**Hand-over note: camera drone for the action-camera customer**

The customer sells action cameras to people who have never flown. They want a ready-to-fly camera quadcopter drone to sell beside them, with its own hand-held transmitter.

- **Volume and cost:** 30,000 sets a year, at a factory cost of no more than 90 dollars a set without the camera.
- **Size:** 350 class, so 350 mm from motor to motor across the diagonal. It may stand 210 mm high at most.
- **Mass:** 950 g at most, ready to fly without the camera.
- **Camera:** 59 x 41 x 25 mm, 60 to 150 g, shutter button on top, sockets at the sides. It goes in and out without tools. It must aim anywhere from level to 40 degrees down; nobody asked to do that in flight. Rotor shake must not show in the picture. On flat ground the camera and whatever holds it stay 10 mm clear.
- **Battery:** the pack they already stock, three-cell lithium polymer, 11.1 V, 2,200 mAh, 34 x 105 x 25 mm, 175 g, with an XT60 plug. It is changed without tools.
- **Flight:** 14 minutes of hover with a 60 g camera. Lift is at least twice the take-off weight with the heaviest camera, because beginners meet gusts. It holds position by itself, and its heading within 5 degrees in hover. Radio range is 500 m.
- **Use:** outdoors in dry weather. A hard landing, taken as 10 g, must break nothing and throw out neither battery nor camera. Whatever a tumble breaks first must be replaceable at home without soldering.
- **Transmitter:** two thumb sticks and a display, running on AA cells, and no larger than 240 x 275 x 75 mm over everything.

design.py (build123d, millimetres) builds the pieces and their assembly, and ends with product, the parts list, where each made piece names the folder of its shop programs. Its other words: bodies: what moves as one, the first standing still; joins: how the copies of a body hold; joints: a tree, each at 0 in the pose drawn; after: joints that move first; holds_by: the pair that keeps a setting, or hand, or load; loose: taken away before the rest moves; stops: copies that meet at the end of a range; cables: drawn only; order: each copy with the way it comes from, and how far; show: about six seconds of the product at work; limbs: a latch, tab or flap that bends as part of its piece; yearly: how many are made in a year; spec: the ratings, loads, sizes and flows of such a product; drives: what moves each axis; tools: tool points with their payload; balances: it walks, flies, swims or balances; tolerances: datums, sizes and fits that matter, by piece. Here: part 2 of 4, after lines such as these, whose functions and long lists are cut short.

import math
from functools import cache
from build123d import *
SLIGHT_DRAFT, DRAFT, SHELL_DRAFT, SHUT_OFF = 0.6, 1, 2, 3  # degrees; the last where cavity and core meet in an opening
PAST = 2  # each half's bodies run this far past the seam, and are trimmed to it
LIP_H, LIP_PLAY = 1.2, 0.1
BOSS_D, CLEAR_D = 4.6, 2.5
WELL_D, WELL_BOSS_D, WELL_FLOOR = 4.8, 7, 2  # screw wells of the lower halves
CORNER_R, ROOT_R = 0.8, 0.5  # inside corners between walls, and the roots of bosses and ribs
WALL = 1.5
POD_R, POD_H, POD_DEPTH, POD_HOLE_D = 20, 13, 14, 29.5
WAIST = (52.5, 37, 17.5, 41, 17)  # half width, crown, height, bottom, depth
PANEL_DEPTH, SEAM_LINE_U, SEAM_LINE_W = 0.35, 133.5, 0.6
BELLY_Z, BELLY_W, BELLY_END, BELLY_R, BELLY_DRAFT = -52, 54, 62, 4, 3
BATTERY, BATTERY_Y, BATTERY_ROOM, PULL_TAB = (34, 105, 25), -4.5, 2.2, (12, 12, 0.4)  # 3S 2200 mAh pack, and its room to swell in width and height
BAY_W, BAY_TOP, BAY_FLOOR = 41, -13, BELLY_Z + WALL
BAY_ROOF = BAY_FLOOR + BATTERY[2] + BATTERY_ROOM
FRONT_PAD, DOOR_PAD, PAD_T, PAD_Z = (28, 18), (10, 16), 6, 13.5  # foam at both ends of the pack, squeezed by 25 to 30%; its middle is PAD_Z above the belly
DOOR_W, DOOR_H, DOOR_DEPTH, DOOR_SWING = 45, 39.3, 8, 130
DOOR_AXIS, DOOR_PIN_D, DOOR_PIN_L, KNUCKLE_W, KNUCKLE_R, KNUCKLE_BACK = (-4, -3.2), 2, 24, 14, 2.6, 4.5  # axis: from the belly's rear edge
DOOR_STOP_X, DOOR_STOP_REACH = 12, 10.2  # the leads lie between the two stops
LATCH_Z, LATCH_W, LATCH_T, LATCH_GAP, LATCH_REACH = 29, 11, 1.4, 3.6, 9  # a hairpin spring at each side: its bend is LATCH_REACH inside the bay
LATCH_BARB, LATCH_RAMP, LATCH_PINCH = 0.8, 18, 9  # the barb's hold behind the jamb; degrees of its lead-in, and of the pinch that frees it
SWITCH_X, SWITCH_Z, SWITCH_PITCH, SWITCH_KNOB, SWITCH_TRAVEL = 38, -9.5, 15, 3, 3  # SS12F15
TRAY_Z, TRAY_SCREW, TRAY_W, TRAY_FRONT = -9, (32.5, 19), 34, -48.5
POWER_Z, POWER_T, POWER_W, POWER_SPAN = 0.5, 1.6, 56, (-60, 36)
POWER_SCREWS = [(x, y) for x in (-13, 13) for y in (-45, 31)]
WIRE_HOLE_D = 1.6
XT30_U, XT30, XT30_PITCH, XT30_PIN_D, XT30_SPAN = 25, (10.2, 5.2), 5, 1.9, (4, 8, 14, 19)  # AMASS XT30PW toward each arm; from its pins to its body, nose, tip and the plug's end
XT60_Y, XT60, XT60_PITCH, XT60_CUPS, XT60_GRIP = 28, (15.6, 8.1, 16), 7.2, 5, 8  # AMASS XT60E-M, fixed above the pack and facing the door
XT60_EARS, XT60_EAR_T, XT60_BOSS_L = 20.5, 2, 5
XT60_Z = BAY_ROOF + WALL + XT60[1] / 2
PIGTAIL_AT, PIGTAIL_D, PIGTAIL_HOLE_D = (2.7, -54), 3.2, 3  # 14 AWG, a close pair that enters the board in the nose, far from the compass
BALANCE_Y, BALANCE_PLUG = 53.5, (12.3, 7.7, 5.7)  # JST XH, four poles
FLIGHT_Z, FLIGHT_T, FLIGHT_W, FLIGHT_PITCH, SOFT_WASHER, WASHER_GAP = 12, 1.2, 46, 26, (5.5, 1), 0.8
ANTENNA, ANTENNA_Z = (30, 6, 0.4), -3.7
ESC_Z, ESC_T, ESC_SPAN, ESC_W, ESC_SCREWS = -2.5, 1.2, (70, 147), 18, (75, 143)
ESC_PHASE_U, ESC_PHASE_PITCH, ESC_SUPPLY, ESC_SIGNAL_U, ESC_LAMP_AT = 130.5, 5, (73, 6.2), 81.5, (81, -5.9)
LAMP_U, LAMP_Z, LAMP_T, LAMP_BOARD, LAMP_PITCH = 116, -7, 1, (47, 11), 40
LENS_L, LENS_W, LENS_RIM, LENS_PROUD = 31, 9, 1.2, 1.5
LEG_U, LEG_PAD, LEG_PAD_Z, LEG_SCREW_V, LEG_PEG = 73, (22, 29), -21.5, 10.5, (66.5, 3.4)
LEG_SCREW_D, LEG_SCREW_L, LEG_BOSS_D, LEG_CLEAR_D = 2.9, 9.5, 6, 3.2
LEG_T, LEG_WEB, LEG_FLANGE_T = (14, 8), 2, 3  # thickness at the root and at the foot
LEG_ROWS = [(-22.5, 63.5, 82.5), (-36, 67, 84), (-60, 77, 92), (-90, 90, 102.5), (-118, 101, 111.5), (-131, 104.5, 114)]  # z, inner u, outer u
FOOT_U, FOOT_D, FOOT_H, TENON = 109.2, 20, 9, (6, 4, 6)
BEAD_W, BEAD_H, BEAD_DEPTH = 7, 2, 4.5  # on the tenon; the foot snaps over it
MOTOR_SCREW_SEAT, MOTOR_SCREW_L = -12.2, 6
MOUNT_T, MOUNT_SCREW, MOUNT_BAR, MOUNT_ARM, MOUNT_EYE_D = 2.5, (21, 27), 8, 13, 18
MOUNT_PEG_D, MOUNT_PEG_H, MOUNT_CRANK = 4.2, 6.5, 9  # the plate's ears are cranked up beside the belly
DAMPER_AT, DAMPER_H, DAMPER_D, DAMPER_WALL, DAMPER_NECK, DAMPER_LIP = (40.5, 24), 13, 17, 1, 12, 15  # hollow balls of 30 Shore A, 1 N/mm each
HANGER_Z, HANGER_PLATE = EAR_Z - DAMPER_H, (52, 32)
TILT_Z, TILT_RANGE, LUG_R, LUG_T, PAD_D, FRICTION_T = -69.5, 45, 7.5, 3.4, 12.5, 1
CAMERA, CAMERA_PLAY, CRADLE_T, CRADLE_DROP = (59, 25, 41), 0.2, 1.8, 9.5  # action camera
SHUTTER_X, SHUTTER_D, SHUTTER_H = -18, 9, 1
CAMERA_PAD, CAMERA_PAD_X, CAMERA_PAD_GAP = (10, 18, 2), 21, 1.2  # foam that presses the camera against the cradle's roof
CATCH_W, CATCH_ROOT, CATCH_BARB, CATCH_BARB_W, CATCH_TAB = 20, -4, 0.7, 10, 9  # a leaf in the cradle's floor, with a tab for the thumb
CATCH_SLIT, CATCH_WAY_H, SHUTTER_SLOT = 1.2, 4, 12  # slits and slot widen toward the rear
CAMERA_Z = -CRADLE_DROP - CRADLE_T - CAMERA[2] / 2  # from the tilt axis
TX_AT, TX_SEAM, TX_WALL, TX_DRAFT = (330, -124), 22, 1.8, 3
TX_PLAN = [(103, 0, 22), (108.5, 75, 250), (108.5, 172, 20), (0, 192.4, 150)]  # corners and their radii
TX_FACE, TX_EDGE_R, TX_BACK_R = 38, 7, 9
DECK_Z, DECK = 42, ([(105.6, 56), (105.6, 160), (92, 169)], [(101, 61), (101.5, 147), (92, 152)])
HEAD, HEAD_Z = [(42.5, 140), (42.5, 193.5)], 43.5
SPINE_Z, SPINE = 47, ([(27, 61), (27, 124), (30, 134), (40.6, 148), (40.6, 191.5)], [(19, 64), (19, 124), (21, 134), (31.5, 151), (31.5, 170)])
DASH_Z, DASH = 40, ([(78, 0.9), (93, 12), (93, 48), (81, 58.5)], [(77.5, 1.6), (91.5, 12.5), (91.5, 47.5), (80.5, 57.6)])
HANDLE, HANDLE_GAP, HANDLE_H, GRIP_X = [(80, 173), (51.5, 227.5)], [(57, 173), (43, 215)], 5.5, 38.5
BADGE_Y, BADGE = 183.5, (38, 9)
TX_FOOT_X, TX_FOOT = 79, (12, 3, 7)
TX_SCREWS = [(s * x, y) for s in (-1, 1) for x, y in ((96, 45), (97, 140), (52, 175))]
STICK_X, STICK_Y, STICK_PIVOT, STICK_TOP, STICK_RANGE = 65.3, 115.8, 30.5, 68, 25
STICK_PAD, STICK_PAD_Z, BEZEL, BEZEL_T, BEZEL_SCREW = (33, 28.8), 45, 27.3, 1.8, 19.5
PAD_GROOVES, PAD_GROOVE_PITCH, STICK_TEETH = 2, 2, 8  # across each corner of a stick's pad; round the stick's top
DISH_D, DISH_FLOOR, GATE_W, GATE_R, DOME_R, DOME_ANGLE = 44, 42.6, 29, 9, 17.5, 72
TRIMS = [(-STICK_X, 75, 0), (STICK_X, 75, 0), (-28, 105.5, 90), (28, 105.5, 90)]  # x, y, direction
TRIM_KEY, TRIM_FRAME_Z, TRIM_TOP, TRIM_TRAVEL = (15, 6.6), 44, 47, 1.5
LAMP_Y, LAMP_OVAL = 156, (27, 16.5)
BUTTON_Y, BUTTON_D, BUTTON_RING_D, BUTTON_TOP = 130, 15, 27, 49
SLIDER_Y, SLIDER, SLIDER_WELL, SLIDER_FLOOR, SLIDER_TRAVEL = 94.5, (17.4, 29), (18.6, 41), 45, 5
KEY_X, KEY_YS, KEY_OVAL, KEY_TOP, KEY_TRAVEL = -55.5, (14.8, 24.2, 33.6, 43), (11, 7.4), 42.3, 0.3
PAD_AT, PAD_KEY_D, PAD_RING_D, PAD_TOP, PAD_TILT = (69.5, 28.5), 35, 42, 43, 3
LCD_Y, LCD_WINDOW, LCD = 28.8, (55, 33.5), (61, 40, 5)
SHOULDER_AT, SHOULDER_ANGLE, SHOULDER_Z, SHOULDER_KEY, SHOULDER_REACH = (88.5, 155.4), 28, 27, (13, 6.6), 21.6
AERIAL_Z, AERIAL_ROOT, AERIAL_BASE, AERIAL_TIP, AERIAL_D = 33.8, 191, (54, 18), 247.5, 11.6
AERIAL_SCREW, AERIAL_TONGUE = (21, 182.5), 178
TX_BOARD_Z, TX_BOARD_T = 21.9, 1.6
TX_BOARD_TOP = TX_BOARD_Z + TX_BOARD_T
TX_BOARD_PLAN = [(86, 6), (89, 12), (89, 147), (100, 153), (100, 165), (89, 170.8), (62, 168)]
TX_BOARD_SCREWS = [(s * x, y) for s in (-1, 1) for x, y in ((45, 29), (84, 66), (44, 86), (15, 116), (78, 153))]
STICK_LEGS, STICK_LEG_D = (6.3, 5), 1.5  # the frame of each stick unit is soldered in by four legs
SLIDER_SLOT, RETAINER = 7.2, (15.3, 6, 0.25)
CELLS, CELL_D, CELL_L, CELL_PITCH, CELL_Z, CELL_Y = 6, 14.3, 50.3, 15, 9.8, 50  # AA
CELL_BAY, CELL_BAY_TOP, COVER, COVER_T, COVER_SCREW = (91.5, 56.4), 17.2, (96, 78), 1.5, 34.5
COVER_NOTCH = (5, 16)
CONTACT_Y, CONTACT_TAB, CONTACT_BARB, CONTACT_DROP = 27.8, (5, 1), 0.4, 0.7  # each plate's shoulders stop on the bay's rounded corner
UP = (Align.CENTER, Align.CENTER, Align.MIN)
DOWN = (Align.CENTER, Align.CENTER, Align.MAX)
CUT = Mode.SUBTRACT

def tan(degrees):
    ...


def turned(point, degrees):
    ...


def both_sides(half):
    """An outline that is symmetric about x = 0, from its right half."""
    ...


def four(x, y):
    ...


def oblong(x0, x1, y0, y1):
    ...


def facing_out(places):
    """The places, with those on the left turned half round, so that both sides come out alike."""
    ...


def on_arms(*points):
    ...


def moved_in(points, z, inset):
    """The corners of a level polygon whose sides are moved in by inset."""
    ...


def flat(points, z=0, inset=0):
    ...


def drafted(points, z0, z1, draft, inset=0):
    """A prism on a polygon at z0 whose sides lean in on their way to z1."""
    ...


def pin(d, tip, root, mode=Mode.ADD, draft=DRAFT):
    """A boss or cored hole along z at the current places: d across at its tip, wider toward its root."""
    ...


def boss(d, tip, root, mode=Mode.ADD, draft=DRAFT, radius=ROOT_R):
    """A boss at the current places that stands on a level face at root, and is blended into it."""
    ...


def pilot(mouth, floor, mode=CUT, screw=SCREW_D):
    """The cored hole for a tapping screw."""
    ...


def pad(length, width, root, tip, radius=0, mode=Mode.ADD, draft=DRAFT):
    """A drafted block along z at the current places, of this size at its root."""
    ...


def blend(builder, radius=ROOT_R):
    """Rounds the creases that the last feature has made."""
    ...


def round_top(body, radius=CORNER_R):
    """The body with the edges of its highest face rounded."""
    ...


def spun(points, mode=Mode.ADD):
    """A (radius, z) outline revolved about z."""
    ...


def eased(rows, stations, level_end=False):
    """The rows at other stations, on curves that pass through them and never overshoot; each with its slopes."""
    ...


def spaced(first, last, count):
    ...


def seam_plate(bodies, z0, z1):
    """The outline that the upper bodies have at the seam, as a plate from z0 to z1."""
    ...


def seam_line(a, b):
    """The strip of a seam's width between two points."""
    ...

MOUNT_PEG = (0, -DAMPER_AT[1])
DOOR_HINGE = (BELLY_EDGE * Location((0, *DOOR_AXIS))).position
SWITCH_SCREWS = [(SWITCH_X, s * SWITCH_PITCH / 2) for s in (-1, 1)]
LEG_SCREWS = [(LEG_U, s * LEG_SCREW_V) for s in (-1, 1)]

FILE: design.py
# ---- In the arms and the belly
def make_board(outline, thickness, holes, radius=2):
    """A bare circuit board; holes are (x, y, diameter)."""
    with BuildPart() as board:
        with BuildSketch() as plan:
            add(flat(outline))
            fillet(plan.vertices(), radius)
            for x, y, d in holes:
                with Locations((x, y)):
                    Circle(d / 2, mode=CUT)
        extrude(amount=thickness)
    return board.part


FLIGHT_POSTS = four(FLIGHT_PITCH / 2, FLIGHT_PITCH / 2)
ESC_BOARD = (oblong(*ESC_SPAN, -ESC_W / 2, ESC_W / 2), ESC_T, [(u, 0, CLEAR_D) for u in ESC_SCREWS])
LIGHT_BOARD = (oblong(-LAMP_BOARD[0] / 2, LAMP_BOARD[0] / 2, -LAMP_BOARD[1] / 2, LAMP_BOARD[1] / 2), LAMP_T, [(s * LAMP_PITCH / 2, 0, CLEAR_D) for s in (-1, 1)])
POWER_BOARD = (oblong(-POWER_W / 2, POWER_W / 2, *POWER_SPAN), POWER_T, [*((*p, CLEAR_D) for p in POWER_SCREWS), *((*p, BOSS_D + 1.4) for p in FLIGHT_POSTS)])
FLIGHT_BOARD = (oblong(-FLIGHT_W / 2, FLIGHT_W / 2, -FLIGHT_W / 2, FLIGHT_W / 2), FLIGHT_T, [(*p, CLEAR_D) for p in FLIGHT_POSTS])
TX_BOARD = (both_sides(TX_BOARD_PLAN), TX_BOARD_T, [(*p, CLEAR_D) for p in TX_BOARD_SCREWS])


def make_speed_controller():
    outline, thickness, holes = ESC_BOARD
    return make_board(outline, thickness, [*holes, *((ESC_SUPPLY[0], s * ESC_SUPPLY[1], WIRE_HOLE_D) for s in (-1, 1))])


def make_light_board():
    return make_board(*LIGHT_BOARD)


def make_power_board():
    outline, thickness, holes = POWER_BOARD
    pins = on_arms(*((XT30_U, s * XT30_PITCH / 2) for s in (-1, 1)))
    return make_board(outline, thickness, [*holes, *((*p, XT30_PIN_D) for p in pins), *((s * PIGTAIL_AT[0], PIGTAIL_AT[1], PIGTAIL_HOLE_D) for s in (-1, 1))])


def make_flight_board():
    return make_board(*FLIGHT_BOARD)


LENS_SEAT = -POD_DEPTH + WALL + 0.03


@cache
def lens_room():
    with BuildPart() as room:
        pad(LENS_L - 2, LENS_W - 2, LAMP_Z, -POD_DEPTH - LENS_PROUD + LENS_RIM, LENS_W / 2 - 1.6, draft=2)
        fillet(room.faces().sort_by(Axis.Z)[0].edges(), LENS_RIM / 2)
    return room.part


def make_lamp_lens():
    with BuildPart() as lens:
        pad(LENS_L, LENS_W, LENS_SEAT, -POD_DEPTH - LENS_PROUD, LENS_W / 2 - 0.4)
        fillet(lens.faces().sort_by(Axis.Z)[0].edges(), 1.2)
        pad(LENS_L + 2 * LENS_RIM, LENS_W + 2 * LENS_RIM, LENS_SEAT, LAMP_Z, LENS_W / 2 + 0.6)
        add(lens_room(), mode=CUT)
    return lens.part


ALONG_Y = Rotation(-90, 0, 0)
XT60_SEAT = XT60_Y + XT60[2] - XT60_EAR_T  # of the socket's ears
TRAY_REAR = XT60_SEAT - XT60_BOSS_L
XT60_SCREWS = [Location((s * XT60_EARS / 2, 0, XT60_Z)) * ALONG_Y for s in (-1, 1)]  # z is the aircraft's y


def tray_trough(half, floor):
    """The trough as a solid. Its open front leans, as cavity and core meet there."""
    trough = drafted(oblong(-half, half, TRAY_FRONT, TRAY_REAR), TRAY_Z, floor, DRAFT)
    return trough.split(Plane((0, TRAY_FRONT, TRAY_Z), z_dir=(0, 1, tan(SHUT_OFF))))


def lengthwise(tray, z):
    """The two edges along the trough at this height."""
    return tray.edges().filter_by_position(Axis.Z, z - 0.01, z + 0.01).filter_by(lambda edge: edge.length > TRAY_W).sort_by(lambda edge: abs(edge.center().X))[:2]


def make_battery_tray():
    """Base of both boards. Its trough is the flat roof of the battery bay, and carries the socket and its pigtail."""
    top, (ear_x, ear_y), half = TRAY_Z + WALL, TRAY_SCREW, XT60[0] / 2 + 0.1
    with BuildPart() as tray:
        with BuildSketch(Plane.XY.offset(TRAY_Z)) as plate:
            add(flat(oblong(-TRAY_W / 2, TRAY_W / 2, TRAY_FRONT, TRAY_REAR)))
            with Locations((0, -ear_y), (0, ear_y)):
                Rectangle(2 * ear_x + 7, 8)
            fillet(plate.vertices(), 2.5)
            with Locations(*four(ear_x, ear_y)):
                Circle(CLEAR_D / 2, mode=CUT)
        extrude(amount=WALL)
        add(tray_trough(half + WALL + 0.25, BAY_ROOF))
        fillet(lengthwise(tray, BAY_ROOF), CORNER_R + WALL)
        fillet(lengthwise(tray, TRAY_Z), CORNER_R)
        add(drafted(oblong(-XT60_EARS / 2 - 3, XT60_EARS / 2 + 3, TRAY_REAR - 2, TRAY_REAR), TRAY_Z, XT60_Z - 3, DRAFT))  # cheeks that carry the socket's bosses
        with Locations(*XT60_SCREWS):
            pin(BOSS_D - 0.4, XT60_SEAT, TRAY_REAR - 0.5, draft=SLIGHT_DRAFT)
            pilot(XT60_SEAT, TRAY_REAR - 0.8)
        add(drafted(oblong(-half, half, TRAY_FRONT - 2, XT60_SEAT), BAY_ROOF + WALL, top, -DRAFT), mode=CUT)
        fillet(lengthwise(tray, BAY_ROOF + WALL), CORNER_R)
        fillet(lengthwise(tray, top), WALL)
        for places, high in ((POWER_SCREWS, POWER_Z), (FLIGHT_POSTS, FLIGHT_Z - WASHER_GAP)):
            with Locations(*places):
                boss(BOSS_D, high, top, draft=SLIGHT_DRAFT)
                pilot(high, max(top, high - 17))
    return tray.part


def make_foam(length, width, thickness):
    with BuildPart() as foam:
        Box(length, width, thickness, align=UP)
    return foam.part


def make_battery():
    with BuildPart() as pack:
        Box(*BATTERY, align=UP)
        fillet(pack.edges(), 2.5)
        with Locations((0, (BATTERY[1] + PULL_TAB[1]) / 2 - 2, BATTERY[2])):
            Box(PULL_TAB[0], PULL_TAB[1] + 4, PULL_TAB[2], align=DOWN)
    return pack.part


def make_antenna():
    with BuildPart() as antenna:
        Box(*ANTENNA, align=UP)
    return antenna.part


def xt60_outline(shrink):
    half, deep = XT60[0] / 2 - shrink, XT60[1] / 2 - shrink
    return [(-half, -deep), (half - 2.4, -deep), (half, 2.4 - deep), (half, deep - 2.4), (half - 2.4, deep), (-half, deep)]


def solder_cups(pitch, d, start, end):
    """Two cups with their sleeves."""
    with GridLocations(pitch, 0, 2, 1):
        pin(d, end, start, draft=0)


def make_battery_socket():
    """AMASS XT60E-M, with solder cups and two ears."""
    with BuildPart() as socket:
        extrude(flat(xt60_outline(0)), XT60[2], (0, 0, 1))
        fillet(socket.edges().filter_by(Axis.Z), CORNER_R)
        with BuildSketch(Plane.XY.offset(XT60[2])):
            SlotCenterToCenter(XT60_EARS, 6)
            with GridLocations(XT60_EARS, 0, 2, 1):
                Circle(CLEAR_D / 2, mode=CUT)
        extrude(amount=-XT60_EAR_T)
        extrude(flat(xt60_outline(0.9), XT60[2]), 7, (0, 0, -1), mode=CUT)
        solder_cups(XT60_PITCH, 4.6, 0, -XT60_CUPS)
    return socket.part


def make_battery_plug():
    with BuildPart() as plug:
        extrude(flat(xt60_outline(0), XT60[2]), XT60_GRIP, (0, 0, 1))
        extrude(flat(xt60_outline(0.88), XT60[2]), 7, (0, 0, -1))
        solder_cups(XT60_PITCH, 4.6, XT60[2] + XT60_GRIP, XT60[2] + XT60_GRIP + XT60_CUPS)
    return plug.part


def xt30_outline(shrink):
    """One end is bevelled, so that the pair mates one way only."""
    half, deep = XT30[0] / 2 - shrink, XT30[1] / 2 - shrink
    return [(-half, -deep), (half - 1.2, -deep), (half, 1.2 - deep), (half, deep - 1.2), (half - 1.2, deep), (-half, deep)]


def make_arm_socket():
    """AMASS XT30PW-F, built along z from its pins."""
    body, nose, tip, _ = XT30_SPAN
    with BuildPart() as socket:
        with Locations((0, 0, body)):
            Box(*XT30, nose - body, align=UP)
        extrude(flat(xt30_outline(0.63), nose), tip - nose, (0, 0, 1))
        solder_cups(XT30_PITCH, XT30_PIN_D - 0.1, body, -0.9)
        with Locations(Plane.XZ):
            solder_cups(XT30_PITCH, XT30_PIN_D - 0.2, 0, XT30[1] / 2 + POWER_T + 1)
    return socket.part


def make_arm_plug():
    """AMASS XT30U-M, on a controller's supply pair."""
    _, nose, tip, end = XT30_SPAN
    with BuildPart() as plug:
        extrude(flat(xt30_outline(0), nose), end - nose, (0, 0, 1))
        extrude(flat(xt30_outline(0.65), nose), tip - nose + 0.2, (0, 0, 1), mode=CUT)
        solder_cups(XT30_PITCH, 2.8, end, end + 3)
    return plug.part


def make_balance_plug():
    with BuildPart() as plug:
        Box(*BALANCE_PLUG, align=UP)
    return plug.part


DOOR_HEEL = tuple(a + b for a, b in zip(DOOR_AXIS, turned((-3.6, BELLY_Z - DOOR_HINGE.Z), DOOR_SWING + BELLY_DRAFT)))  # meets the belly when open
DOOR_GAP, DOOR_FOOT = 0.2, 1
LATCH_X = BAY_W / 2 - DOOR_GAP  # the outer face of each latch
LATCH_AXIS, LATCH_ROOT = LATCH_X - LATCH_T - LATCH_GAP / 2, LATCH_X - LATCH_T - LATCH_GAP  # the centre of its bend, and the face of its fixed leg
DOOR_STOPS = [Plane.XZ.location * Location((s * DOOR_STOP_X, PAD_Z, 0)) for s in (-1, 1)]  # z points into the bay
DOOR_PAD_SEAT = Location((0, 0, DOOR_STOP_REACH), (BELLY_DRAFT, 0, 0))  # on each stop, square to the pack


@cache
def door_body(inset):
    with BuildPart() as body:
        with Locations(Plane.XZ.location * Location((0, DOOR_FOOT + DOOR_H / 2, 0))):
            pad(DOOR_W - 2 * inset, DOOR_H - 2 * inset, -DOOR_GAP, inset - DOOR_DEPTH, 4 - inset, draft=3)
        fillet(body.faces().sort_by(Axis.Y)[-1].edges(), 2.2 - inset)
    return body.part


def door_knuckle():
    """Side view of the knuckle, which reaches under the belly."""
    (y, z), r = DOOR_AXIS, KNUCKLE_R
    return [(y - r, z + 0.4 * r), (y - 0.4 * r, z + r), (DOOR_GAP, z + r + 0.2), (DOOR_GAP, DOOR_FOOT + 1), (KNUCKLE_BACK, DOOR_FOOT + 1), (KNUCKLE_BACK, z + 1), (y + 0.8 * r, z - r), DOOR_HEEL, (y - r, z - 0.5 * r)]


def latch_gap():
    """Top view of the room between the legs of the right latch."""
    spread = LATCH_GAP / 2 - (DOOR_DEPTH + LATCH_REACH) * tan(SLIGHT_DRAFT)
    with BuildSketch() as gap:
        with BuildLine():
            legs = Polyline((LATCH_AXIS - spread, -LATCH_REACH), (LATCH_ROOT, DOOR_DEPTH), (LATCH_X - LATCH_T, DOOR_DEPTH), (LATCH_AXIS + spread, -LATCH_REACH))
            ThreePointArc(legs @ 1, (LATCH_AXIS, -LATCH_REACH - spread), legs @ 0)
        make_face()
    return gap.sketch


def latch_edges():
    """The room between the right latch's upper and lower edge. Inside the bay they lean, as cavity and core meet along them."""
    sides = both_sides([(LATCH_W / 2 - abs(y - DOOR_GAP) * tan(lean), y) for y, lean in ((-2 * LATCH_REACH, SHUT_OFF), (DOOR_GAP, 0), (2 * DOOR_DEPTH, SLIGHT_DRAFT))])
    return Solid.extrude(Plane.YZ * flat([(y, LATCH_Z + z) for z, y in sides]), (DOOR_W, 0, 0))


def door_latch():
    """The right latch. A pull on the door turns its barb further behind the jamb; a pinch on its ribbed end frees it."""
    catch, barb, bend = -WALL - 0.15, BAY_W / 2 + LATCH_BARB, LATCH_GAP / 2 + LATCH_T - 0.2
    with BuildPart() as latch:
        with BuildSketch(Plane.XY.offset(LATCH_Z)):
            with BuildLine():
                legs = Polyline((LATCH_AXIS - bend, -LATCH_REACH), (LATCH_ROOT - LATCH_T, DOOR_DEPTH), (LATCH_X + 1, DOOR_DEPTH), (LATCH_X + 1, 1.6), (LATCH_X, 1.6), (LATCH_X, catch), (barb, catch),
                                (barb, catch - 0.6), (LATCH_X - 0.1, catch - 0.6 - (barb - LATCH_X + 0.1) / tan(LATCH_RAMP)), (LATCH_AXIS + bend, -LATCH_REACH))
                ThreePointArc(legs @ 1, (LATCH_AXIS, -LATCH_REACH - bend), legs @ 0)
            make_face()
            with Locations((LATCH_X + 1, 4.8)), GridLocations(0, 2.2, 1, 3):
                Circle(0.6)
            add(latch_gap(), mode=CUT)
        extrude(amount=LATCH_W / 2, both=True)
        add(latch_edges(), mode=Mode.INTERSECT)
    return latch.part


def latch_notch():
    """The gap in the door's right edge in which its latch moves."""
    return Plane.XZ * drafted(oblong(LATCH_ROOT - 0.05, DOOR_W, LATCH_Z - LATCH_W / 2 - 1.1, LATCH_Z + LATCH_W / 2 + 1.1), -DOOR_GAP, -DOOR_DEPTH - 1, -SHUT_OFF)


def door_stop(inset):
    """A block that carries one foam pad, along z from the door's face."""
    with BuildPart() as stop:
        pad(*(size + 0.8 - 2 * inset for size in DOOR_PAD), -DOOR_DEPTH, DOOR_STOP_REACH + 1, 2 - inset, draft=SLIGHT_DRAFT)
        split(bisect_by=Plane(DOOR_PAD_SEAT).offset(-inset), keep=Keep.BOTTOM)
        if inset:
            fillet(stop.faces().sort_by(Axis.Z)[-1].edges(), ROOT_R)
    return stop.part


def make_battery_door():
    with BuildPart() as door:
        add(door_body(0))
        extrude(Plane.YZ * flat(door_knuckle()), KNUCKLE_W / 2, both=True)
        fillet(door.edges(Select.NEW).filter_by(Axis.X).filter_by_position(Axis.Y, 2 * DOOR_GAP, DOOR_DEPTH), CORNER_R)
        add(door_body(WALL), mode=CUT)
        with Locations(*DOOR_STOPS):
            add(door_stop(0))
        fillet(door.edges(Select.NEW).filter_by_position(Axis.Y, DOOR_DEPTH - WALL - 0.01, DOOR_DEPTH - WALL + 0.01), CORNER_R)
        with Locations(*DOOR_STOPS):
            add(door_stop(LATCH_T), mode=CUT)
        add([latch_notch(), latch_notch().mirror(Plane.YZ)], mode=CUT)
        add([door_latch(), door_latch().mirror(Plane.YZ)])
        roots = door.edges(Select.NEW).filter_by(Axis.Z).filter_by_position(Axis.Y, DOOR_DEPTH - WALL - 0.01, DOOR_DEPTH - WALL + 0.01)
        fillet(roots.sort_by(lambda edge: edge.length)[-2:], CORNER_R)
        with Locations(Plane.YZ.location * Location((*DOOR_AXIS, 0))):
            Cylinder(DOOR_PIN_D / 2 + 0.1, DOOR_W, mode=CUT)
    return door.part


def make_power_switch():
    with BuildPart() as switch:
        Box(5.6, SWITCH_PITCH + 4.6, 0.5, align=UP)
        Box(5.6, 10.5, 6, align=UP)
        Box(SWITCH_KNOB + 0.1, SWITCH_KNOB + SWITCH_TRAVEL, 3, align=UP, mode=CUT)
        with Locations(*[(0, y) for _, y in SWITCH_SCREWS]):
            Cylinder(CLEAR_D / 2, 2, mode=CUT)
    return switch.part


def make_power_switch_slider():
    with BuildPart() as slider:
        with Locations((0, 0, 2.95)):
            Box(SWITCH_KNOB, SWITCH_KNOB, 2.95 + SWITCH_Z + WAIST[4] + 2.5, align=DOWN)
    return slider.part


# ---- Landing gear
def leg_outline(inset, side, share, shift):
    """The leg's side view, on a plane at this share of its half thickness."""
    top, low = LEG_ROWS[0][0], LEG_ROWS[-1][0]
    across = lambda z: side * (share * (LEG_T[1] + (LEG_T[0] - LEG_T[1]) * (z - low) / (top - low)) / 2 + shift)
    inner, outer = ([Vector(r[k] + s * inset, across(r[0]), r[0]) for r, _ in eased(LEG_ROWS[::-1], spaced(low + inset, top - inset, 8))] for k, s in ((1, 1), (2, -1)))
    return Wire([Edge.make_spline(inner), Edge.make_line(inner[-1], outer[-1]), Edge.make_spline(outer[::-1]), Edge.make_line(outer[0], inner[0])])


@cache
def leg_pocket():
    """The hollow in one side of the leg, between its web and its two flanges."""
    with BuildPart() as pocket:
        add(Solid.make_loft([leg_outline(2.6, 1, 0, LEG_WEB / 2), leg_outline(2.3, 1, 1, 1)], True))
        fillet(pocket.edges() - pocket.faces().sort_by(Axis.Y)[-1].edges(), LEG_WEB / 2)
    return pocket.part


def make_leg():
    half, top, low = LEG_T[0] / 2, LEG_PAD_Z, LEG_ROWS[-1][0]
    with BuildPart() as leg:
        add(Solid.make_loft([leg_outline(*row) for row in ((0.9, -1, 1, 0), (0.12, -1, 1, -0.9), (0, 0, 0, 0), (0.12, 1, 1, -0.9), (0.9, 1, 1, 0))], True))
        add([leg_pocket(), leg_pocket().mirror(Plane.XZ)], mode=CUT)
        for s in (-1, 1):
            sections = [Wire.make_polygon([(LEG_U + a * w, s * v, z) for a, z in ((-1, top), (1, top), (1, top - t), (-1, top - t))]) for v, w, t in ((0, 10, LEG_FLANGE_T + 0.12), (half + 1.5, 9.7, LEG_FLANGE_T + 0.02), (LEG_PAD[1] / 2, 5, LEG_FLANGE_T - 0.05))]
            add(Solid.make_loft(sections, True))
            with Locations(Plane.XZ.location * Location((FOOT_U, low - TENON[2] / 2 + 0.5, 0))):
                pad(TENON[0], TENON[2] + 1, 0, s * TENON[1] / 2)
            with Locations(Plane.XZ.location * Location((FOOT_U, low - BEAD_DEPTH, 0))):
                pad(BEAD_W, BEAD_H, 0, s * TENON[1] / 2, 0.7)
        with Locations((LEG_PEG[0], 0)):
            pin(LEG_PEG[1], top + WALL, top, draft=0)
        with Locations(*LEG_SCREWS):
            pin(LEG_CLEAR_D, top - LEG_FLANGE_T - 1, top, CUT, 0)
    return leg.part


def make_foot():
    with BuildPart() as foot:
        spun([(0, 0), (FOOT_D / 2, 0), (FOOT_D / 2 - 0.2, 2), (6.5, 5), (5.6, FOOT_H), (0, FOOT_H)])
        with Locations((0, 0, FOOT_H)):
            Box(TENON[0] - 0.2, TENON[1] - 0.2, TENON[2] + 0.2, align=DOWN, mode=CUT)
        with Locations(Plane.XZ.location * Location((0, FOOT_H - BEAD_DEPTH, 0))):
            pad(BEAD_W, BEAD_H, 0.1 - TENON[1] / 2, TENON[1] / 2 - 0.1, 0.7, CUT, 0)
    return foot.part


# ---- Camera mount
def hanger_plan():
    """A plate with an arm to each damper."""
    with BuildSketch() as plan:
        RectangleRounded(*HANGER_PLATE, 4)
        for s in (-1, 1):
            SlotCenterToCenter(2 * math.hypot(*DAMPER_AT), MOUNT_ARM, rotation=s * math.degrees(math.atan2(DAMPER_AT[1], DAMPER_AT[0])))
        with Locations(*four(*DAMPER_AT)):
            Circle(MOUNT_EYE_D / 2)
            Circle(DAMPER_NECK / 2, mode=CUT)
    return plan.sketch


def mount_profile(thickness):
    """Front view of the plate, whose ears rise beside the belly."""
    wall, lean, tip = BELLY_W / 2 + 0.4, MOUNT_CRANK * tan(BELLY_DRAFT), DAMPER_AT[0] + DAMPER_D
    under = [(wall + MOUNT_T, 0), (wall + MOUNT_T + lean, MOUNT_CRANK), (tip, MOUNT_CRANK)]
    return both_sides([*under, (tip, MOUNT_CRANK + thickness), (wall + lean, MOUNT_CRANK + thickness), (wall, thickness)])


def make_mount_plate():
    """Its screws stand clear of the hanger and the camera, so that the mount comes off as one."""
    (screw_x, _), (damper_x, damper_y) = MOUNT_SCREW, DAMPER_AT
    with BuildPart() as plate:
        with BuildSketch():
            Rectangle(2 * screw_x + MOUNT_BAR, 2 * damper_y + MOUNT_BAR)
            RectangleRounded(2 * screw_x - MOUNT_BAR, 2 * damper_y - MOUNT_BAR, 3, mode=CUT)
            with Locations(*four((screw_x + damper_x) / 2, damper_y)):
                SlotCenterToCenter(damper_x - screw_x, MOUNT_ARM)
            with Locations(*four(*DAMPER_AT)):
                Circle(MOUNT_EYE_D / 2)
        extrude(amount=MOUNT_CRANK + MOUNT_T, taper=SLIGHT_DRAFT)
        extrude(Plane.XZ * flat(mount_profile(MOUNT_T)), 2 * damper_y, both=True, mode=Mode.INTERSECT)
        for places, d in (([MOUNT_PEG], MOUNT_PEG_D + 0.4), (four(*DAMPER_AT), DAMPER_NECK), (four(*MOUNT_SCREW), CLEAR_D)):
            with Locations(*places):
                pin(d, 0, MOUNT_CRANK + MOUNT_T, CUT, 0)
    return plate.part


def make_damper():
    neck, lip, waist = DAMPER_NECK / 2, DAMPER_LIP / 2, DAMPER_H / 2
    bore, shoulder, rim = neck - DAMPER_WALL, neck + 0.9, waist + MOUNT_T
    with BuildPart() as damper:
        with BuildSketch(Plane.XZ):
            with BuildLine():
                for s in (-1, 1):
                    Polyline(*[(r, s * z) for r, z in ((shoulder, waist), (neck, waist), (neck, rim), (lip, rim), (lip, rim + 0.6), (neck, rim + 1.8), (bore, rim + 1.8), (bore, waist - 0.3), (neck, waist - 0.7))])
                ThreePointArc((shoulder, -waist), (DAMPER_D / 2, 0), (shoulder, waist))
                ThreePointArc((neck, 0.7 - waist), (DAMPER_D / 2 - DAMPER_WALL, 0), (neck, waist - 0.7))
            make_face()
        revolve(axis=Axis.Z)
    return damper.part


NUT_SEAT, HANGER_LUG, HANGER_LUG_X = -FRICTION_T / 2 - 3, 11, -FRICTION_T / 2 - 0.5 - LUG_T / 2


def make_hanger():
    low = HANGER_Z - MOUNT_T - TILT_Z
    with BuildPart() as hanger:
        with Locations((HANGER_LUG_X, 0, 0)):
            pad(LUG_T + 0.2, 2 * HANGER_LUG, low + 0.5, -CRADLE_DROP - 1, draft=SLIGHT_DRAFT)
        roof = lambda y: (y, 0.02 - CRADLE_DROP + (y - CRADLE_SPAN[0]) * tan(SLIGHT_DRAFT))  # the cradle's top, which meets a flat at each end of its tilt
        level = [roof(-HANGER_LUG - 1), roof(-3), (0, 0.8 - CRADLE_DROP)]
        tilted = [turned(p, TILT_RANGE) for p in (level[-1], roof(3), roof(HANGER_LUG + 1))]
        extrude(Plane.YZ * flat([*level, turned(level[-1], TILT_RANGE / 2), *tilted, (tilted[-1][0], -20), (level[0][0], -20)]), 10, both=True, mode=CUT)
        extrude(Plane.XY.offset(low) * hanger_plan(), MOUNT_T)
        with Locations(Plane.YZ):
            pin(PAD_D, -FRICTION_T / 2, HANGER_LUG_X, draft=0)
            pin(PAD_D - 0.2, NUT_SEAT - 3, HANGER_LUG_X)
            pin(5.3, 1, -10, CUT, 0)
        with BuildSketch(Plane.YZ.offset(NUT_SEAT)):  # pocket for an ISO 7040 M5 nut
            RegularPolygon(4.05, 6, major_radius=False)
        extrude(amount=-4, mode=CUT)
    return hanger.part


THUMB_SEAT = FRICTION_T / 2 + LUG_T + 1
CRADLE_SPAN = (-CAMERA[1] / 2 - CAMERA_PLAY - CRADLE_T, CAMERA[1] / 2 + CAMERA_PLAY + 2.5)
CRADLE_PORT, CRADLE_PLINTH = (18, 26), -7.2
CRADLE_ROOM, CRADLE_Z = (CAMERA[0] + 2 * CAMERA_PLAY, CAMERA[2] + CAMERA_PAD_GAP), CAMERA_Z - CAMERA_PAD_GAP / 2
CRADLE_FLOOR = Location((0, CRADLE_SPAN[0] + CRADLE_T, CRADLE_Z - CRADLE_ROOM[1] / 2), (-SLIGHT_DRAFT, 0, 0)) * Location((0, -CRADLE_SPAN[0] - CRADLE_T, 0))  # the frame of its inner face
CATCH_Y = CAMERA[1] / 2 + 0.1
THUMB_SCREW_L = 16


@cache
def cradle_room():
    with BuildPart() as room:
        with Locations(Plane.XZ.location * Location((0, CRADLE_Z, 0))):
            pad(*CRADLE_ROOM, -CRADLE_SPAN[0] - CRADLE_T, -CRADLE_SPAN[1], 2, draft=-SLIGHT_DRAFT)
    return room.part


def cradle_port(side, reach):
    """The window in one side wall, for the camera's sockets."""
    with BuildPart() as port:
        with Locations((side * (CAMERA[0] / 2 + reach / 2), 0, CAMERA_Z)):
            Box(reach, *CRADLE_PORT)
    return port.part


def catch_channel():
    """The way from the front to the barb's face, through the lip and along the floor."""
    floor, half = (CRADLE_FLOOR * Location((0, CATCH_Y, 0))).position.Z - 0.1, CATCH_BARB_W / 2 + 0.5
    way = Plane.XZ * drafted(oblong(-half, half, floor - 1, floor + CATCH_WAY_H), -CATCH_Y, 1 - CRADLE_SPAN[0], -SHUT_OFF)
    return way.split(Plane((0, CATCH_Y, floor), z_dir=(0, -tan(SLIGHT_DRAFT), 1)))

@cache
def cradle_slots():
    """Open to the rear: the slot along which the shutter button slides in, and a slit at each side of the leaf."""
    rear = CRADLE_SPAN[1]
    with BuildPart() as slots:
        with BuildSketch(Plane.XY.offset(-CRADLE_DROP + 2)), Locations((SHUTTER_X, 0)):
            Circle(SHUTTER_SLOT / 2)
            Trapezoid(SHUTTER_SLOT + 2 * (rear + 1) * tan(SHUT_OFF), rear + 1, 90 + SHUT_OFF, align=(Align.CENTER, Align.MIN))
        extrude(amount=-CRADLE_T - 2.5)
        split(bisect_by=Plane((0, -SHUTTER_SLOT / 2, 0.2 - CRADLE_DROP), z_dir=(0, tan(SHUT_OFF), -1)))
        slit = Plane.XZ * drafted(oblong(CATCH_W / 2, CATCH_W / 2 + CATCH_SLIT, -CRADLE_T - 0.1, 1), -CATCH_ROOT, -rear - 1, -SHUT_OFF)
        with Locations(CRADLE_FLOOR):
            add([slit, slit.mirror(Plane.YZ)])
    return slots.part


def make_camera_cradle():
    face, middle, (front, rear) = FRICTION_T / 2, -HANGER_LUG_X, CRADLE_SPAN
    with BuildPart() as cradle:
        with BuildSketch(Plane.YZ.offset(middle)):  # lug
            Circle(LUG_R)
            Rectangle(2 * LUG_R, CRADLE_DROP - 1, align=(Align.CENTER, Align.MAX))
        extrude(amount=LUG_T / 2, both=True)
        with Locations(Plane.XZ.location * Location((middle, CRADLE_PLINTH - 1.5, 0))):
            pad(LUG_T + 0.7, 3, -rear, LUG_R + 1, draft=SLIGHT_DRAFT)
        with Locations(Plane.XZ.location * Location((0, CRADLE_Z, 0))):
            pad(*(size + 2 * CRADLE_T for size in CRADLE_ROOM), -front, -rear, 2 + CRADLE_T, draft=-SLIGHT_DRAFT)
        with Locations(Plane.XZ.location * Location((0, CAMERA_Z, 0))):
            pad(CAMERA[0] - 4, CAMERA[2] - 4, 0, 1 - front, 3, CUT, 0)
        add([cradle_room(), cradle_port(1, 6), cradle_port(-1, 6), catch_channel(), *cradle_slots().solids()], mode=CUT)
        floor = (CRADLE_FLOOR * Location((0, rear, 0))).position.Z
        crest, tip = CAMERA_Z - CAMERA[2] / 2 + CATCH_BARB, rear + CATCH_TAB
        barb = [(CATCH_Y, floor - 0.5), (CATCH_Y, crest), (CATCH_Y + 0.6, crest - 0.02), (CATCH_Y + 0.6 + (crest - floor) / tan(25), floor - 0.05), (rear, floor - 0.5)]
        leaf = CATCH_W / 2 - (rear - CATCH_ROOT) * tan(SHUT_OFF) - 0.05
        add(Plane.XZ * drafted(oblong(-leaf, leaf, floor - CRADLE_T, floor), -rear, -tip, SLIGHT_DRAFT))
        extrude(Plane.YZ * flat(barb), CATCH_BARB_W / 2, both=True)
        with Locations(Plane.YZ):
            pin(PAD_D, face, THUMB_SEAT, draft=0)
            pin(5.3, -1, 10, CUT, 0)
    return cradle.part


def make_action_camera():
    with BuildPart() as camera:
        Box(*CAMERA)
        fillet(camera.edges().filter_by(Axis.Y), 3)
        with Locations(Plane.XZ.location * Location((14, 6, 0))):
            pin(22, CAMERA[1] / 2 + 6, CAMERA[1] / 2, draft=0)
            pin(15, CAMERA[1] / 2 + 5, CAMERA[1] / 2 + 6, CUT, 30)
        with Locations(Plane.XZ.location * Location((-18, 8, 0))):
            pin(10, CAMERA[1] / 2 + 0.8, CAMERA[1] / 2, draft=0)
        with Locations((SHUTTER_X, 0)):
            pin(SHUTTER_D, CAMERA[2] / 2 + SHUTTER_H, CAMERA[2] / 2, draft=0)
    return camera.part


def make_thumb_screw():
    with BuildPart() as screw:
        spun([(0, -THUMB_SCREW_L), (2.1, -THUMB_SCREW_L), (2.5, 0.4 - THUMB_SCREW_L), (2.5, 0), (5, 0), (5, 14), (7, 16), (7, 24), (0, 24)])
        with Locations((0, 0, 15)), PolarLocations(7.6, 8):
            Cylinder(1.6, 10, align=UP, mode=CUT)
    return screw.part


def make_nut():
    with BuildPart() as nut:
        with BuildSketch():
            RegularPolygon(4, 6, major_radius=False)
            Circle(2.5, mode=CUT)
        extrude(amount=4.7)
        spun([(2.5, 4.7), (3.75, 4.7), (3.2, 6.2), (2.5, 6.2)])  # holds the nylon ring
    return nut.part


# ---- Standard parts
def make_tapping_screw(d, length):
    head, rim, crown_r, high, tip = {2.2: (2.1, 1.06, 1.4, 1.83, 0.2), 2.9: (2.75, 1.39, 1.8, 2.41, 0.3)}[d]
    with BuildPart() as screw:
        spun([(0, -length), (tip, -length), (d / 2, 0.8 * d - length), (d / 2, 0), (head, 0), (head, rim), (crown_r, high), (0, high)])
        with Locations((0, 0, high - 0.8)), PolarLocations(0, 2, 0, 180):
            Box(d, 0.5, 1, align=UP, mode=CUT)
    return screw.part


def make_motor_screw():
    with BuildPart() as screw:
        spun([(0, -MOTOR_SCREW_L), (1.15, -MOTOR_SCREW_L), (1.5, 0.36 - MOTOR_SCREW_L), (1.5, 0), (2.85, 0), (2.85, 0.25), (2.6, 0.66), (1.25, 1.65), (0, 1.65)])
        with BuildSketch(Plane.XY.offset(0.6)):
            RegularPolygon(1, 6, major_radius=False)
        extrude(amount=2, mode=CUT)
    return screw.part


def make_hinge_pin():
    with BuildPart() as hinge_pin:  # one end is knurled to 2.2, and bites into its lug
        Cylinder(DOOR_PIN_D / 2, DOOR_PIN_L, align=UP)
        chamfer(hinge_pin.edges().filter_by(GeomType.CIRCLE), 0.25)
    return hinge_pin.part


# ---- Transmitter
STICKS = [(s * STICK_X, STICK_Y) for s in (-1, 1)]
BEZEL_SCREWS = [(x + a, y + b) for x, y in STICKS for a, b in four(BEZEL_SCREW, BEZEL_SCREW)]
AERIAL_SCREWS = [(s * AERIAL_SCREW[0], AERIAL_SCREW[1]) for s in (-1, 1)]
AERIAL_LOW = TX_SEAM + LIP_H + 0.05
TRIM_PLACES = [Location((x, y, 0), (0, 0, a)) for x, y, a in TRIMS]
KEYS = [(KEY_X, y) for y in KEY_YS]
SHOULDERS = [Location((s * SHOULDER_AT[0], SHOULDER_AT[1], SHOULDER_Z), (0, 0, -s * SHOULDER_ANGLE)) * Rotation(-90, 0, 0) for s in (-1, 1)]  # z points out of the corner
SHOULDER_SWITCH, SHOULDER_ROOT = 7, SHOULDER_REACH - 6  # from the corner's centre to the back of the switch, and of its key
CELL_XS = [(k - (CELLS - 1) / 2) * CELL_PITCH for k in range(CELLS)]
COVER_SCREWS = [(0, CELL_Y + s * COVER_SCREW) for s in (-1, 1)]
COVER_BOSS_Z = 3.8


def sloped(base, top, z0, z1, inset):
    """A plateau between two outlines that are symmetric about x = 0."""
    return Solid.make_loft([flat(both_sides(base), z0 - inset, inset).outer_wire(), flat(both_sides(top), z1 - inset, inset).outer_wire()], True)


def barrel_square(half):
    """A square with bowed sides and round corners."""
    corner = half - 3.2
    with BuildSketch() as square:
        with BuildLine():
            for a in (0, 90, 180, 270):
                ThreePointArc(*(turned(p, a) for p in ((corner, -corner), (half, 0), (corner, corner))))
        make_face()
        fillet(square.vertices(), half - 22.5)
    return square.sketch


def oval(length, width, z0, z1, mode=Mode.ADD, draft=DRAFT):
    """An elliptical boss or hole at the current places, of this size at z0."""
    lean = abs(z1 - z0) * tan(draft)
    add(Solid.make_loft([Wire([Edge.make_ellipse(length / 2 - k, width / 2 - k, Plane.XY.offset(z))]) for z, k in ((z0, 0), (z1, lean))], True), mode=mode)


@cache
def case_bodies(side, inset):
    """Case, head and handle of one half, with z from the seam. side: 1 the front, -1 the back."""
    grown = inset - PAST * tan(TX_DRAFT)
    high, edge = (TX_FACE - TX_SEAM, TX_EDGE_R) if side > 0 else (TX_SEAM, TX_BACK_R)
    corners = both_sides(TX_PLAN)
    with BuildPart() as case:
        with BuildSketch(Plane.XY.offset(-PAST)) as plan:
            add(flat(corners, 0, grown))
            for (*_, radius), corner in zip(corners, moved_in(corners, 0, grown)):
                fillet(plan.vertices().sort_by_distance(corner)[0], radius - grown)
        extrude(amount=PAST + high - inset, taper=TX_DRAFT)
        fillet(case.faces().sort_by(Axis.Z)[-1].edges(), edge - inset)
    with BuildPart() as head:
        add(drafted(both_sides(HEAD), -PAST, (HEAD_Z - TX_SEAM if side > 0 else 15) - inset, TX_DRAFT, grown))
        fillet(head.edges().group_by(Axis.Z)[1] + head.edges().group_by(Axis.Z)[2], 2.6 - inset)
    with BuildPart() as handle:
        add(drafted([*both_sides(HANDLE), *both_sides(HANDLE_GAP)[::-1]], -PAST, HANDLE_H - inset, TX_DRAFT, grown))
        fillet(handle.faces().sort_by(Axis.Z)[-1].edges(), 4.2 - inset)
    return [case.part, head.part, handle.part]


def case_half(side, inset):
    return [(b if side > 0 else b.mirror(Plane.XY)).translate((0, 0, TX_SEAM)) for b in case_bodies(side, inset)]


def with_handle(case, handle):
    """One half of the case, with its handle blended into it."""
    with BuildPart() as half:
        add(case)
        add(handle)
        fillet(half.edges(Select.NEW).filter_by(lambda edge: abs(abs(edge.center().Z - TX_SEAM) - PAST) > 0.01), CORNER_R)
    return half.part


def case_plate(inset, z0, z1):
    return seam_plate(case_bodies(1, inset + PAST * tan(TX_DRAFT)), TX_SEAM + z0, TX_SEAM + z1)


def front_bodies(inset):
    pads = Solid.make_loft([(Plane.XY.offset(z - inset) * barrel_square(half - inset)).face().outer_wire() for half, z in zip(STICK_PAD, (DECK_Z - 1, STICK_PAD_Z))], True)
    plateaus = [sloped(*DECK, TX_FACE - 4, DECK_Z, inset), sloped(*SPINE, DECK_Z - 1, SPINE_Z, inset), sloped(*DASH, TX_FACE - 8, DASH_Z, inset), *(pads.translate((*p, 0)) for p in STICKS)]
    return [*case_half(1, inset), *(round_top(body) if inset == TX_WALL else body for body in plateaus)]


def case_feet(side):
    with BuildPart() as feet:
        with Locations((-TX_FOOT_X, 0, 0), (TX_FOOT_X, 0, 0)):
            pad(*TX_FOOT[:2], TX_SEAM, TX_SEAM + side * TX_FOOT[2], draft=TX_DRAFT)
    return feet.part - case_plate(TX_WALL / 2 - 0.3, -10, 10)


def shoulder_notch():
    """Seen along z: the gaps in the front's corners for the two shoulder keys."""
    low = TX_SEAM - 1
    with BuildPart() as notch:
        with Locations((0, SHOULDER_REACH - 2, 0)):
            pad(SHOULDER_KEY[0] + 1, 8, low, SHOULDER_Z + SHOULDER_KEY[1] / 2 + 0.25, draft=1.5)
    return [notch.part.moved(Location((s * SHOULDER_AT[0], SHOULDER_AT[1], 0), (0, 0, -s * SHOULDER_ANGLE))) for s in (-1, 1)]


def aerial_notch():
    with BuildPart() as notch:
        with Locations((0, HEAD[1][1], 0)):
            pad(AERIAL_BASE[0] + 1.2, 8, TX_SEAM - 1, TX_SEAM + LIP_H + AERIAL_BASE[1] + 0.2, draft=1.2)
    return notch.part


def front_marks():
    """The badge's recess, the seams of the handle's grip, and the grooves across the corners of the sticks' pads."""
    with BuildPart() as marks:
        with Locations((0, BADGE_Y)):
            pad(*BADGE, SPINE_Z, HEAD_Z - 1, 1.5)
        for s in (-1, 1):
            add(drafted(seam_line((s * GRIP_X, HANDLE_GAP[1][1] - 1), (s * GRIP_X, HANDLE[1][1] + 1)), TX_SEAM + 2, TX_SEAM + HANDLE_H + 1, -DRAFT))
        with Locations(*STICKS), PolarLocations(STICK_PAD[0] * 1.16, 4, 45), GridLocations(0, PAD_GROOVE_PITCH, 1, PAD_GROOVES):
            pad(5, SEAM_LINE_W, DECK_Z + 0.1, STICK_PAD_Z + 1, draft=-DRAFT)
        add(front_bodies(PANEL_DEPTH), mode=CUT)
    return marks.part


@cache
def front_outside():
    under = TX_FACE - 3
    case, head, handle, deck, *plateaus = front_bodies(0)
    with BuildPart() as outside:
        add(with_handle(case, handle))
        add(deck)
        fillet(outside.edges(Select.NEW).sort_by(SortBy.LENGTH)[-1], CORNER_R)
        add([head, *plateaus, *case_feet(1).solids()])
        split(bisect_by=Plane.XY.offset(TX_SEAM))
        with Locations(*TRIM_PLACES[:2]):
            pad(31, 11, DECK_Z - 0.5, TRIM_FRAME_Z, 1, draft=10)
        with Locations(*TRIM_PLACES[2:]):
            pad(25, 10.6, DECK_Z - 0.5, TRIM_FRAME_Z, 1, draft=10)
            pad(24, 9.6, SPINE_Z + 1, TRIM_FRAME_Z, 0.6, CUT, 3)
        with Locations(PAD_AT):
            pin(PAD_RING_D - 1.5, DASH_Z + 1, DASH_Z - 0.2, draft=25)
            pin(PAD_KEY_D + 1.6, under, DASH_Z + 2, CUT, SHUT_OFF)
        with Locations((0, BUTTON_Y)):
            pin(BUTTON_RING_D - 2, SPINE_Z - 0.7, SPINE_Z + 0.1, CUT, 50)
            pin(BUTTON_D + 0.5, SPINE_Z - 3, SPINE_Z, CUT)
        add(drafted(oblong(-SLIDER_WELL[0] / 2 - 0.8, SLIDER_WELL[0] / 2 + 0.8, SLIDER_Y + SLIDER_WELL[1] / 2, BUTTON_Y), SPINE_Z + 0.1, SPINE_Z - 0.5, 50), mode=CUT)  # neck from the ring to the slider's well
        add(front_marks(), mode=CUT)
        with Locations((0, SLIDER_Y + SLIDER_TRAVEL / 2 - 1)):
            pad(*SLIDER_WELL, SPINE_Z + 0.1, SLIDER_FLOOR, 1, CUT)
        with Locations((0, SLIDER_Y + SLIDER_TRAVEL / 2)):
            pad(SLIDER_SLOT, SLIDER_SLOT + SLIDER_TRAVEL, SPINE_Z, SLIDER_FLOOR - 3, 1, CUT)
        with Locations((0, LAMP_Y)):
            oval(LAMP_OVAL[0] + 0.3, LAMP_OVAL[1] + 0.3, SPINE_Z + 0.5, SPINE_Z - 3, CUT)
        with Locations(*TRIM_PLACES):
            pad(TRIM_KEY[0] + 2 * TRIM_TRAVEL + 0.7, TRIM_KEY[1] + 0.7, SPINE_Z, under, 1, CUT, SLIGHT_DRAFT)
        with Locations(*STICKS):
            pin(DISH_D + 2.4, DECK_Z, STICK_PAD_Z + 1, CUT)
        with Locations(*BEZEL_SCREWS):
            pilot(STICK_PAD_Z + 1, STICK_PAD_Z - 6)
        with Locations(*KEYS):
            oval(KEY_OVAL[0] + 0.6, KEY_OVAL[1] + 0.6, DASH_Z + 0.5, DASH_Z - 3, CUT)
        with Locations((0, LCD_Y)):
            pad(*LCD_WINDOW, DASH_Z + 0.5, under, 1, CUT)
    return outside.part


@cache
def front_inside():
    with BuildPart() as inside:
        add(front_bodies(TX_WALL))
        add([case_plate(TX_WALL / 2 - LIP_PLAY / 2, -1, LIP_H + LIP_PLAY), *shoulder_notch(), aerial_notch()])
        with Locations((0, SLIDER_Y + SLIDER_TRAVEL / 2 - 1)):
            pad(SLIDER_WELL[0] + 3, SLIDER_WELL[1] + 3, SPINE_Z, SLIDER_FLOOR - 1.5, 2, CUT)
        with Locations(*BEZEL_SCREWS):
            pin(BOSS_D, STICK_PAD_Z - 7.3, STICK_PAD_Z, CUT)
        blend(inside)
        for places, tip in ((TX_SCREWS, TX_SEAM), (TX_BOARD_SCREWS, TX_BOARD_TOP), (AERIAL_SCREWS, AERIAL_LOW + WALL - 0.07)):
            with Locations(*facing_out(places)):
                pin(BOSS_D, tip, SPINE_Z, CUT, SLIGHT_DRAFT)
                blend(inside)
                pilot(tip - 1, tip + 12, Mode.ADD)
    return inside.part


def make_transmitter_front():
    with BuildPart() as front:
        add(front_outside())
        add(front_inside(), mode=CUT)
    return front.part


def contact_places():
    """x and end (1 or -1) of each plate, first those that bridge two cells, then those under one; the cells lie head to tail."""
    bridges = [((CELL_XS[k] + CELL_XS[k + 1]) / 2, 1 if k % 2 == 0 else -1) for k in range(CELLS - 1)]
    return bridges, [(CELL_XS[0], -1), (CELL_XS[-1], -1)]


@cache
def back_outside():
    case, head, handle = case_half(-1, 0)
    with BuildPart() as outside:
        add([with_handle(case, handle), head, *case_feet(-1).solids()])
        split(bisect_by=Plane.XY.offset(TX_SEAM), keep=Keep.BOTTOM)
        add(case_plate(TX_WALL / 2 + LIP_PLAY / 2, -0.5, LIP_H))
        with Locations((0, CELL_Y)):
            pad(COVER[0] + 0.5, COVER[1] + 0.5, -1, COVER_T, 3, CUT)
            pad(*CELL_BAY, 0, CELL_BAY_TOP, 1, CUT, SLIGHT_DRAFT)
        fillet(outside.edges(Select.LAST).group_by(Axis.Z)[-1], CORNER_R)
        with Locations((COVER[0] / 2 + 0.5, CELL_Y)):  # for a fingernail, and the stub of the cover's gate
            pad(*COVER_NOTCH, -1, COVER_T, 1.5, CUT)
        with Locations(*[(x + CELL_PITCH / 2, CELL_Y) for x in CELL_XS[:-1]]):
            pad(1.3, 36, CELL_BAY_TOP + 0.5, CELL_BAY_TOP - 3.6)
        blend(outside)
        with Locations(*[(x, CELL_Y + end * (CONTACT_Y - 0.3)) for group in contact_places() for x, end in group]):
            pad(*CONTACT_TAB, CELL_BAY_TOP - 1, CELL_BAY_TOP + TX_WALL + 0.5, mode=CUT, draft=0)
        with Locations(*COVER_SCREWS):
            pin(WELL_BOSS_D + 0.6, COVER_BOSS_Z, 0, CUT)
            pilot(0, COVER_BOSS_Z + 6)
        with Locations(*TX_SCREWS):
            pin(WELL_D, TX_SEAM - WELL_FLOOR, -1, CUT, SLIGHT_DRAFT)
            pin(CLEAR_D, TX_SEAM + 0.5, TX_SEAM - WELL_FLOOR, CUT, 0)
    return outside.part


@cache
def back_inside():
    with BuildPart() as inside:
        add(case_half(-1, TX_WALL))
        with Locations((0, CELL_Y)):
            pad(COVER[0] + 4, COVER[1] + 4, 0, COVER_T + TX_WALL, 4, CUT)
            pad(CELL_BAY[0] + 2 * TX_WALL, CELL_BAY[1] + 2 * TX_WALL, 0, CELL_BAY_TOP + TX_WALL, 1 + TX_WALL, CUT, SLIGHT_DRAFT)
        rim = inside.edges(Select.LAST).group_by(Axis.Z)[-1]
        blend(inside, CORNER_R)
        fillet(rim, WALL)
        with Locations((COVER[0] / 2 + 0.5, CELL_Y)):
            pad(*(size + 2 * TX_WALL for size in COVER_NOTCH), 0, COVER_T + TX_WALL, 3, CUT)
        with Locations(*COVER_SCREWS):
            pin(WELL_BOSS_D + 3, COVER_BOSS_Z + 1.5, 0, CUT)
            pin(BOSS_D, COVER_BOSS_Z + 7.3, 0, CUT)
        with Locations(*TX_SCREWS):
            pin(WELL_BOSS_D + 0.4, TX_SEAM, 0, CUT, SLIGHT_DRAFT)
        blend(inside, CORNER_R)
    return inside.part


def make_transmitter_back():
    with BuildPart() as back:
        add(back_outside())
        add(back_inside(), mode=CUT)
    return back.part


def make_transmitter_board():
    outline, thickness, holes = TX_BOARD
    return make_board(outline, thickness, [*holes, *((x + a, y + b, STICK_LEG_D) for x, y in STICKS for a, b in four(*STICK_LEGS))])


def make_cell_cover():
    with BuildPart() as cover:
        with Locations((0, CELL_Y)):
            pad(*COVER, COVER_T, 0, 2.8)
        with Locations((0, CELL_Y - 14), (0, CELL_Y + 14)):
            pad(CELL_BAY[0] - 4, 1.2, COVER_T, CELL_Z - CELL_D / 2 - 0.1)
        with Locations(*COVER_SCREWS):
            pin(WELL_BOSS_D, COVER_BOSS_Z, COVER_T)
            pin(WELL_D, COVER_BOSS_Z - 1.6, 0, CUT)
            pin(CLEAR_D, 0, COVER_BOSS_Z, CUT, 0)
    return cover.part


def make_cell():
    with BuildPart() as cell:
        r = CELL_D / 2
        spun([(0, 0), (r - 0.4, 0), (r, 0.5), (r, CELL_L - 1.7), (r - 0.4, CELL_L - 1.2), (2.55, CELL_L - 1.2), (2.55, CELL_L), (0, CELL_L)])
    return cell.part


CELL_SHIFT = 1.4  # each cell lies this far toward its plus pole


def make_cell_contact(poles):
    """A plate at the +y end of the bay, with a dimple under each plus pole (1) and a coil under each minus pole (-1)."""
    with BuildPart() as contact:
        with Locations((0, CONTACT_Y, CELL_BAY_TOP - CONTACT_DROP)):
            Box(CELL_PITCH * len(poles) - 4, 0.4, 13 - CONTACT_DROP, align=DOWN)
        half, roof = CONTACT_TAB[0] / 2, CELL_BAY_TOP + TX_WALL  # the tab's barbs catch above the bay's roof
        tab = both_sides([(half, CELL_BAY_TOP - 1), (half, roof), (half + CONTACT_BARB, roof), (half - 0.2, roof + 1.2)])
        extrude(Plane.XZ.offset(0.3 - CONTACT_Y) * flat(tab), CONTACT_TAB[1] / 2, both=True)
        for k, pole in enumerate(poles):
            with Locations(Plane.XZ.location * Location(((k - (len(poles) - 1) / 2) * CELL_PITCH, CELL_Z, 0))):
                pin(4, -CELL_L / 2 - pole * CELL_SHIFT, -CONTACT_Y, draft=25)
    return contact.part


def aerial_section(y, width, low, high):
    with BuildSketch() as section:
        with Locations((0, (low + high) / 2)):
            RectangleRounded(width, high - low, 2)
    return (Plane.XZ.offset(-y) * section.sketch).face()


AERIAL_KNEE, AERIAL_SHOULDER, AERIAL_DROP = 193.6, 203, (0.1, 0.4)  # where its base leaves the case, where it ends, and how far its top has fallen there


@cache
def aerial_body(inset):
    width, high = AERIAL_BASE
    shoulder, collar, r = AERIAL_SHOULDER - inset, 207 - inset, AERIAL_D / 2 - inset
    with BuildPart() as aerial:
        loft([aerial_section(y, w - 2 * inset, AERIAL_LOW + a + inset, AERIAL_LOW + high - b - inset) for y, w, a, b in ((AERIAL_ROOT - 1.6, width, 0, 0), (AERIAL_KNEE, width - 0.3, 0.1, AERIAL_DROP[0]), (shoulder, width - 10, 2.5, AERIAL_DROP[1]))], ruled=True)
        with Locations(Plane.XZ.location * Location((0, AERIAL_Z, 0))):
            if not inset:
                oval(22, 13.4, -shoulder + 0.1, -collar, draft=8)
        with BuildSketch(Plane.XY.offset(AERIAL_Z)):
            with BuildLine():
                tip = r - 0.8
                Polyline((0, AERIAL_TIP - inset), (0, shoulder - 1), (r, shoulder - 1), (tip, AERIAL_TIP - inset - tip))
                RadiusArc((tip, AERIAL_TIP - inset - tip), (0, AERIAL_TIP - inset), -tip)
            make_face()
        revolve(axis=Axis((0, 0, AERIAL_Z), (0, 1, 0)))
    return aerial.part


def make_aerial():
    (width, high), root = AERIAL_BASE, AERIAL_ROOT - 1.6
    taper = (root - AERIAL_TONGUE) * tan(SLIGHT_DRAFT)
    section = lambda y, inset: aerial_section(y, width - 2 * inset, AERIAL_LOW + inset, AERIAL_LOW + high - inset)
    with BuildPart() as aerial:
        loft([section(root, 0), section(AERIAL_TONGUE, taper)], ruled=True)  # a tongue with two cheeks, screwed to the case's front
        loft([section(root, WALL), section(AERIAL_TONGUE, WALL - taper)], ruled=True, mode=CUT)
        split(bisect_by=Plane((0, AERIAL_TONGUE, AERIAL_LOW + 4), z_dir=(0, -1, 1)), keep=Keep.BOTTOM)
        add(aerial_body(0))
        add(aerial_body(WALL), mode=CUT)
        with Locations(*AERIAL_SCREWS):
            pin(CLEAR_D, AERIAL_LOW, AERIAL_LOW + WALL, CUT, 0)
    return aerial.part


GATE_LOW, GATE_TOP, GATE_DRAFT = DISH_FLOOR - 1.5, DISH_FLOOR + 1.2, 3


def make_stick_bezel():
    top, rim = STICK_PAD_Z + BEZEL_T, DISH_D / 2
    with BuildPart() as bezel:
        extrude(Plane.XY.offset(STICK_PAD_Z) * barrel_square(BEZEL), BEZEL_T)
        chamfer(bezel.faces().sort_by(Axis.Z)[-1].edges(), 0.5)
        spun([(0, DISH_FLOOR - 1.4), (rim - 2.8, DISH_FLOOR - 1.4), (rim + 0.8, STICK_PAD_Z - 0.6), (rim + 0.9, STICK_PAD_Z), (0, STICK_PAD_Z)])
        spun([(0, DISH_FLOOR), (rim - 3.6, DISH_FLOOR), (rim - 0.8, STICK_PAD_Z + 0.4), (rim, top), (0, top)], CUT)
        pad(GATE_W + 2.6, GATE_W + 2.6, DISH_FLOOR - 0.5, GATE_TOP, GATE_R + 1.3, draft=5)
        pad(GATE_W, GATE_W, GATE_LOW, top, GATE_R, CUT, -GATE_DRAFT)
        with Locations(*four(BEZEL_SCREW, BEZEL_SCREW)):
            pin(CLEAR_D, STICK_PAD_Z, top, CUT, 0)
    return bezel.part


STICK_STEM_D, STICK_HUB_Z, STICK_SOCKET = 4, 8.4, 6
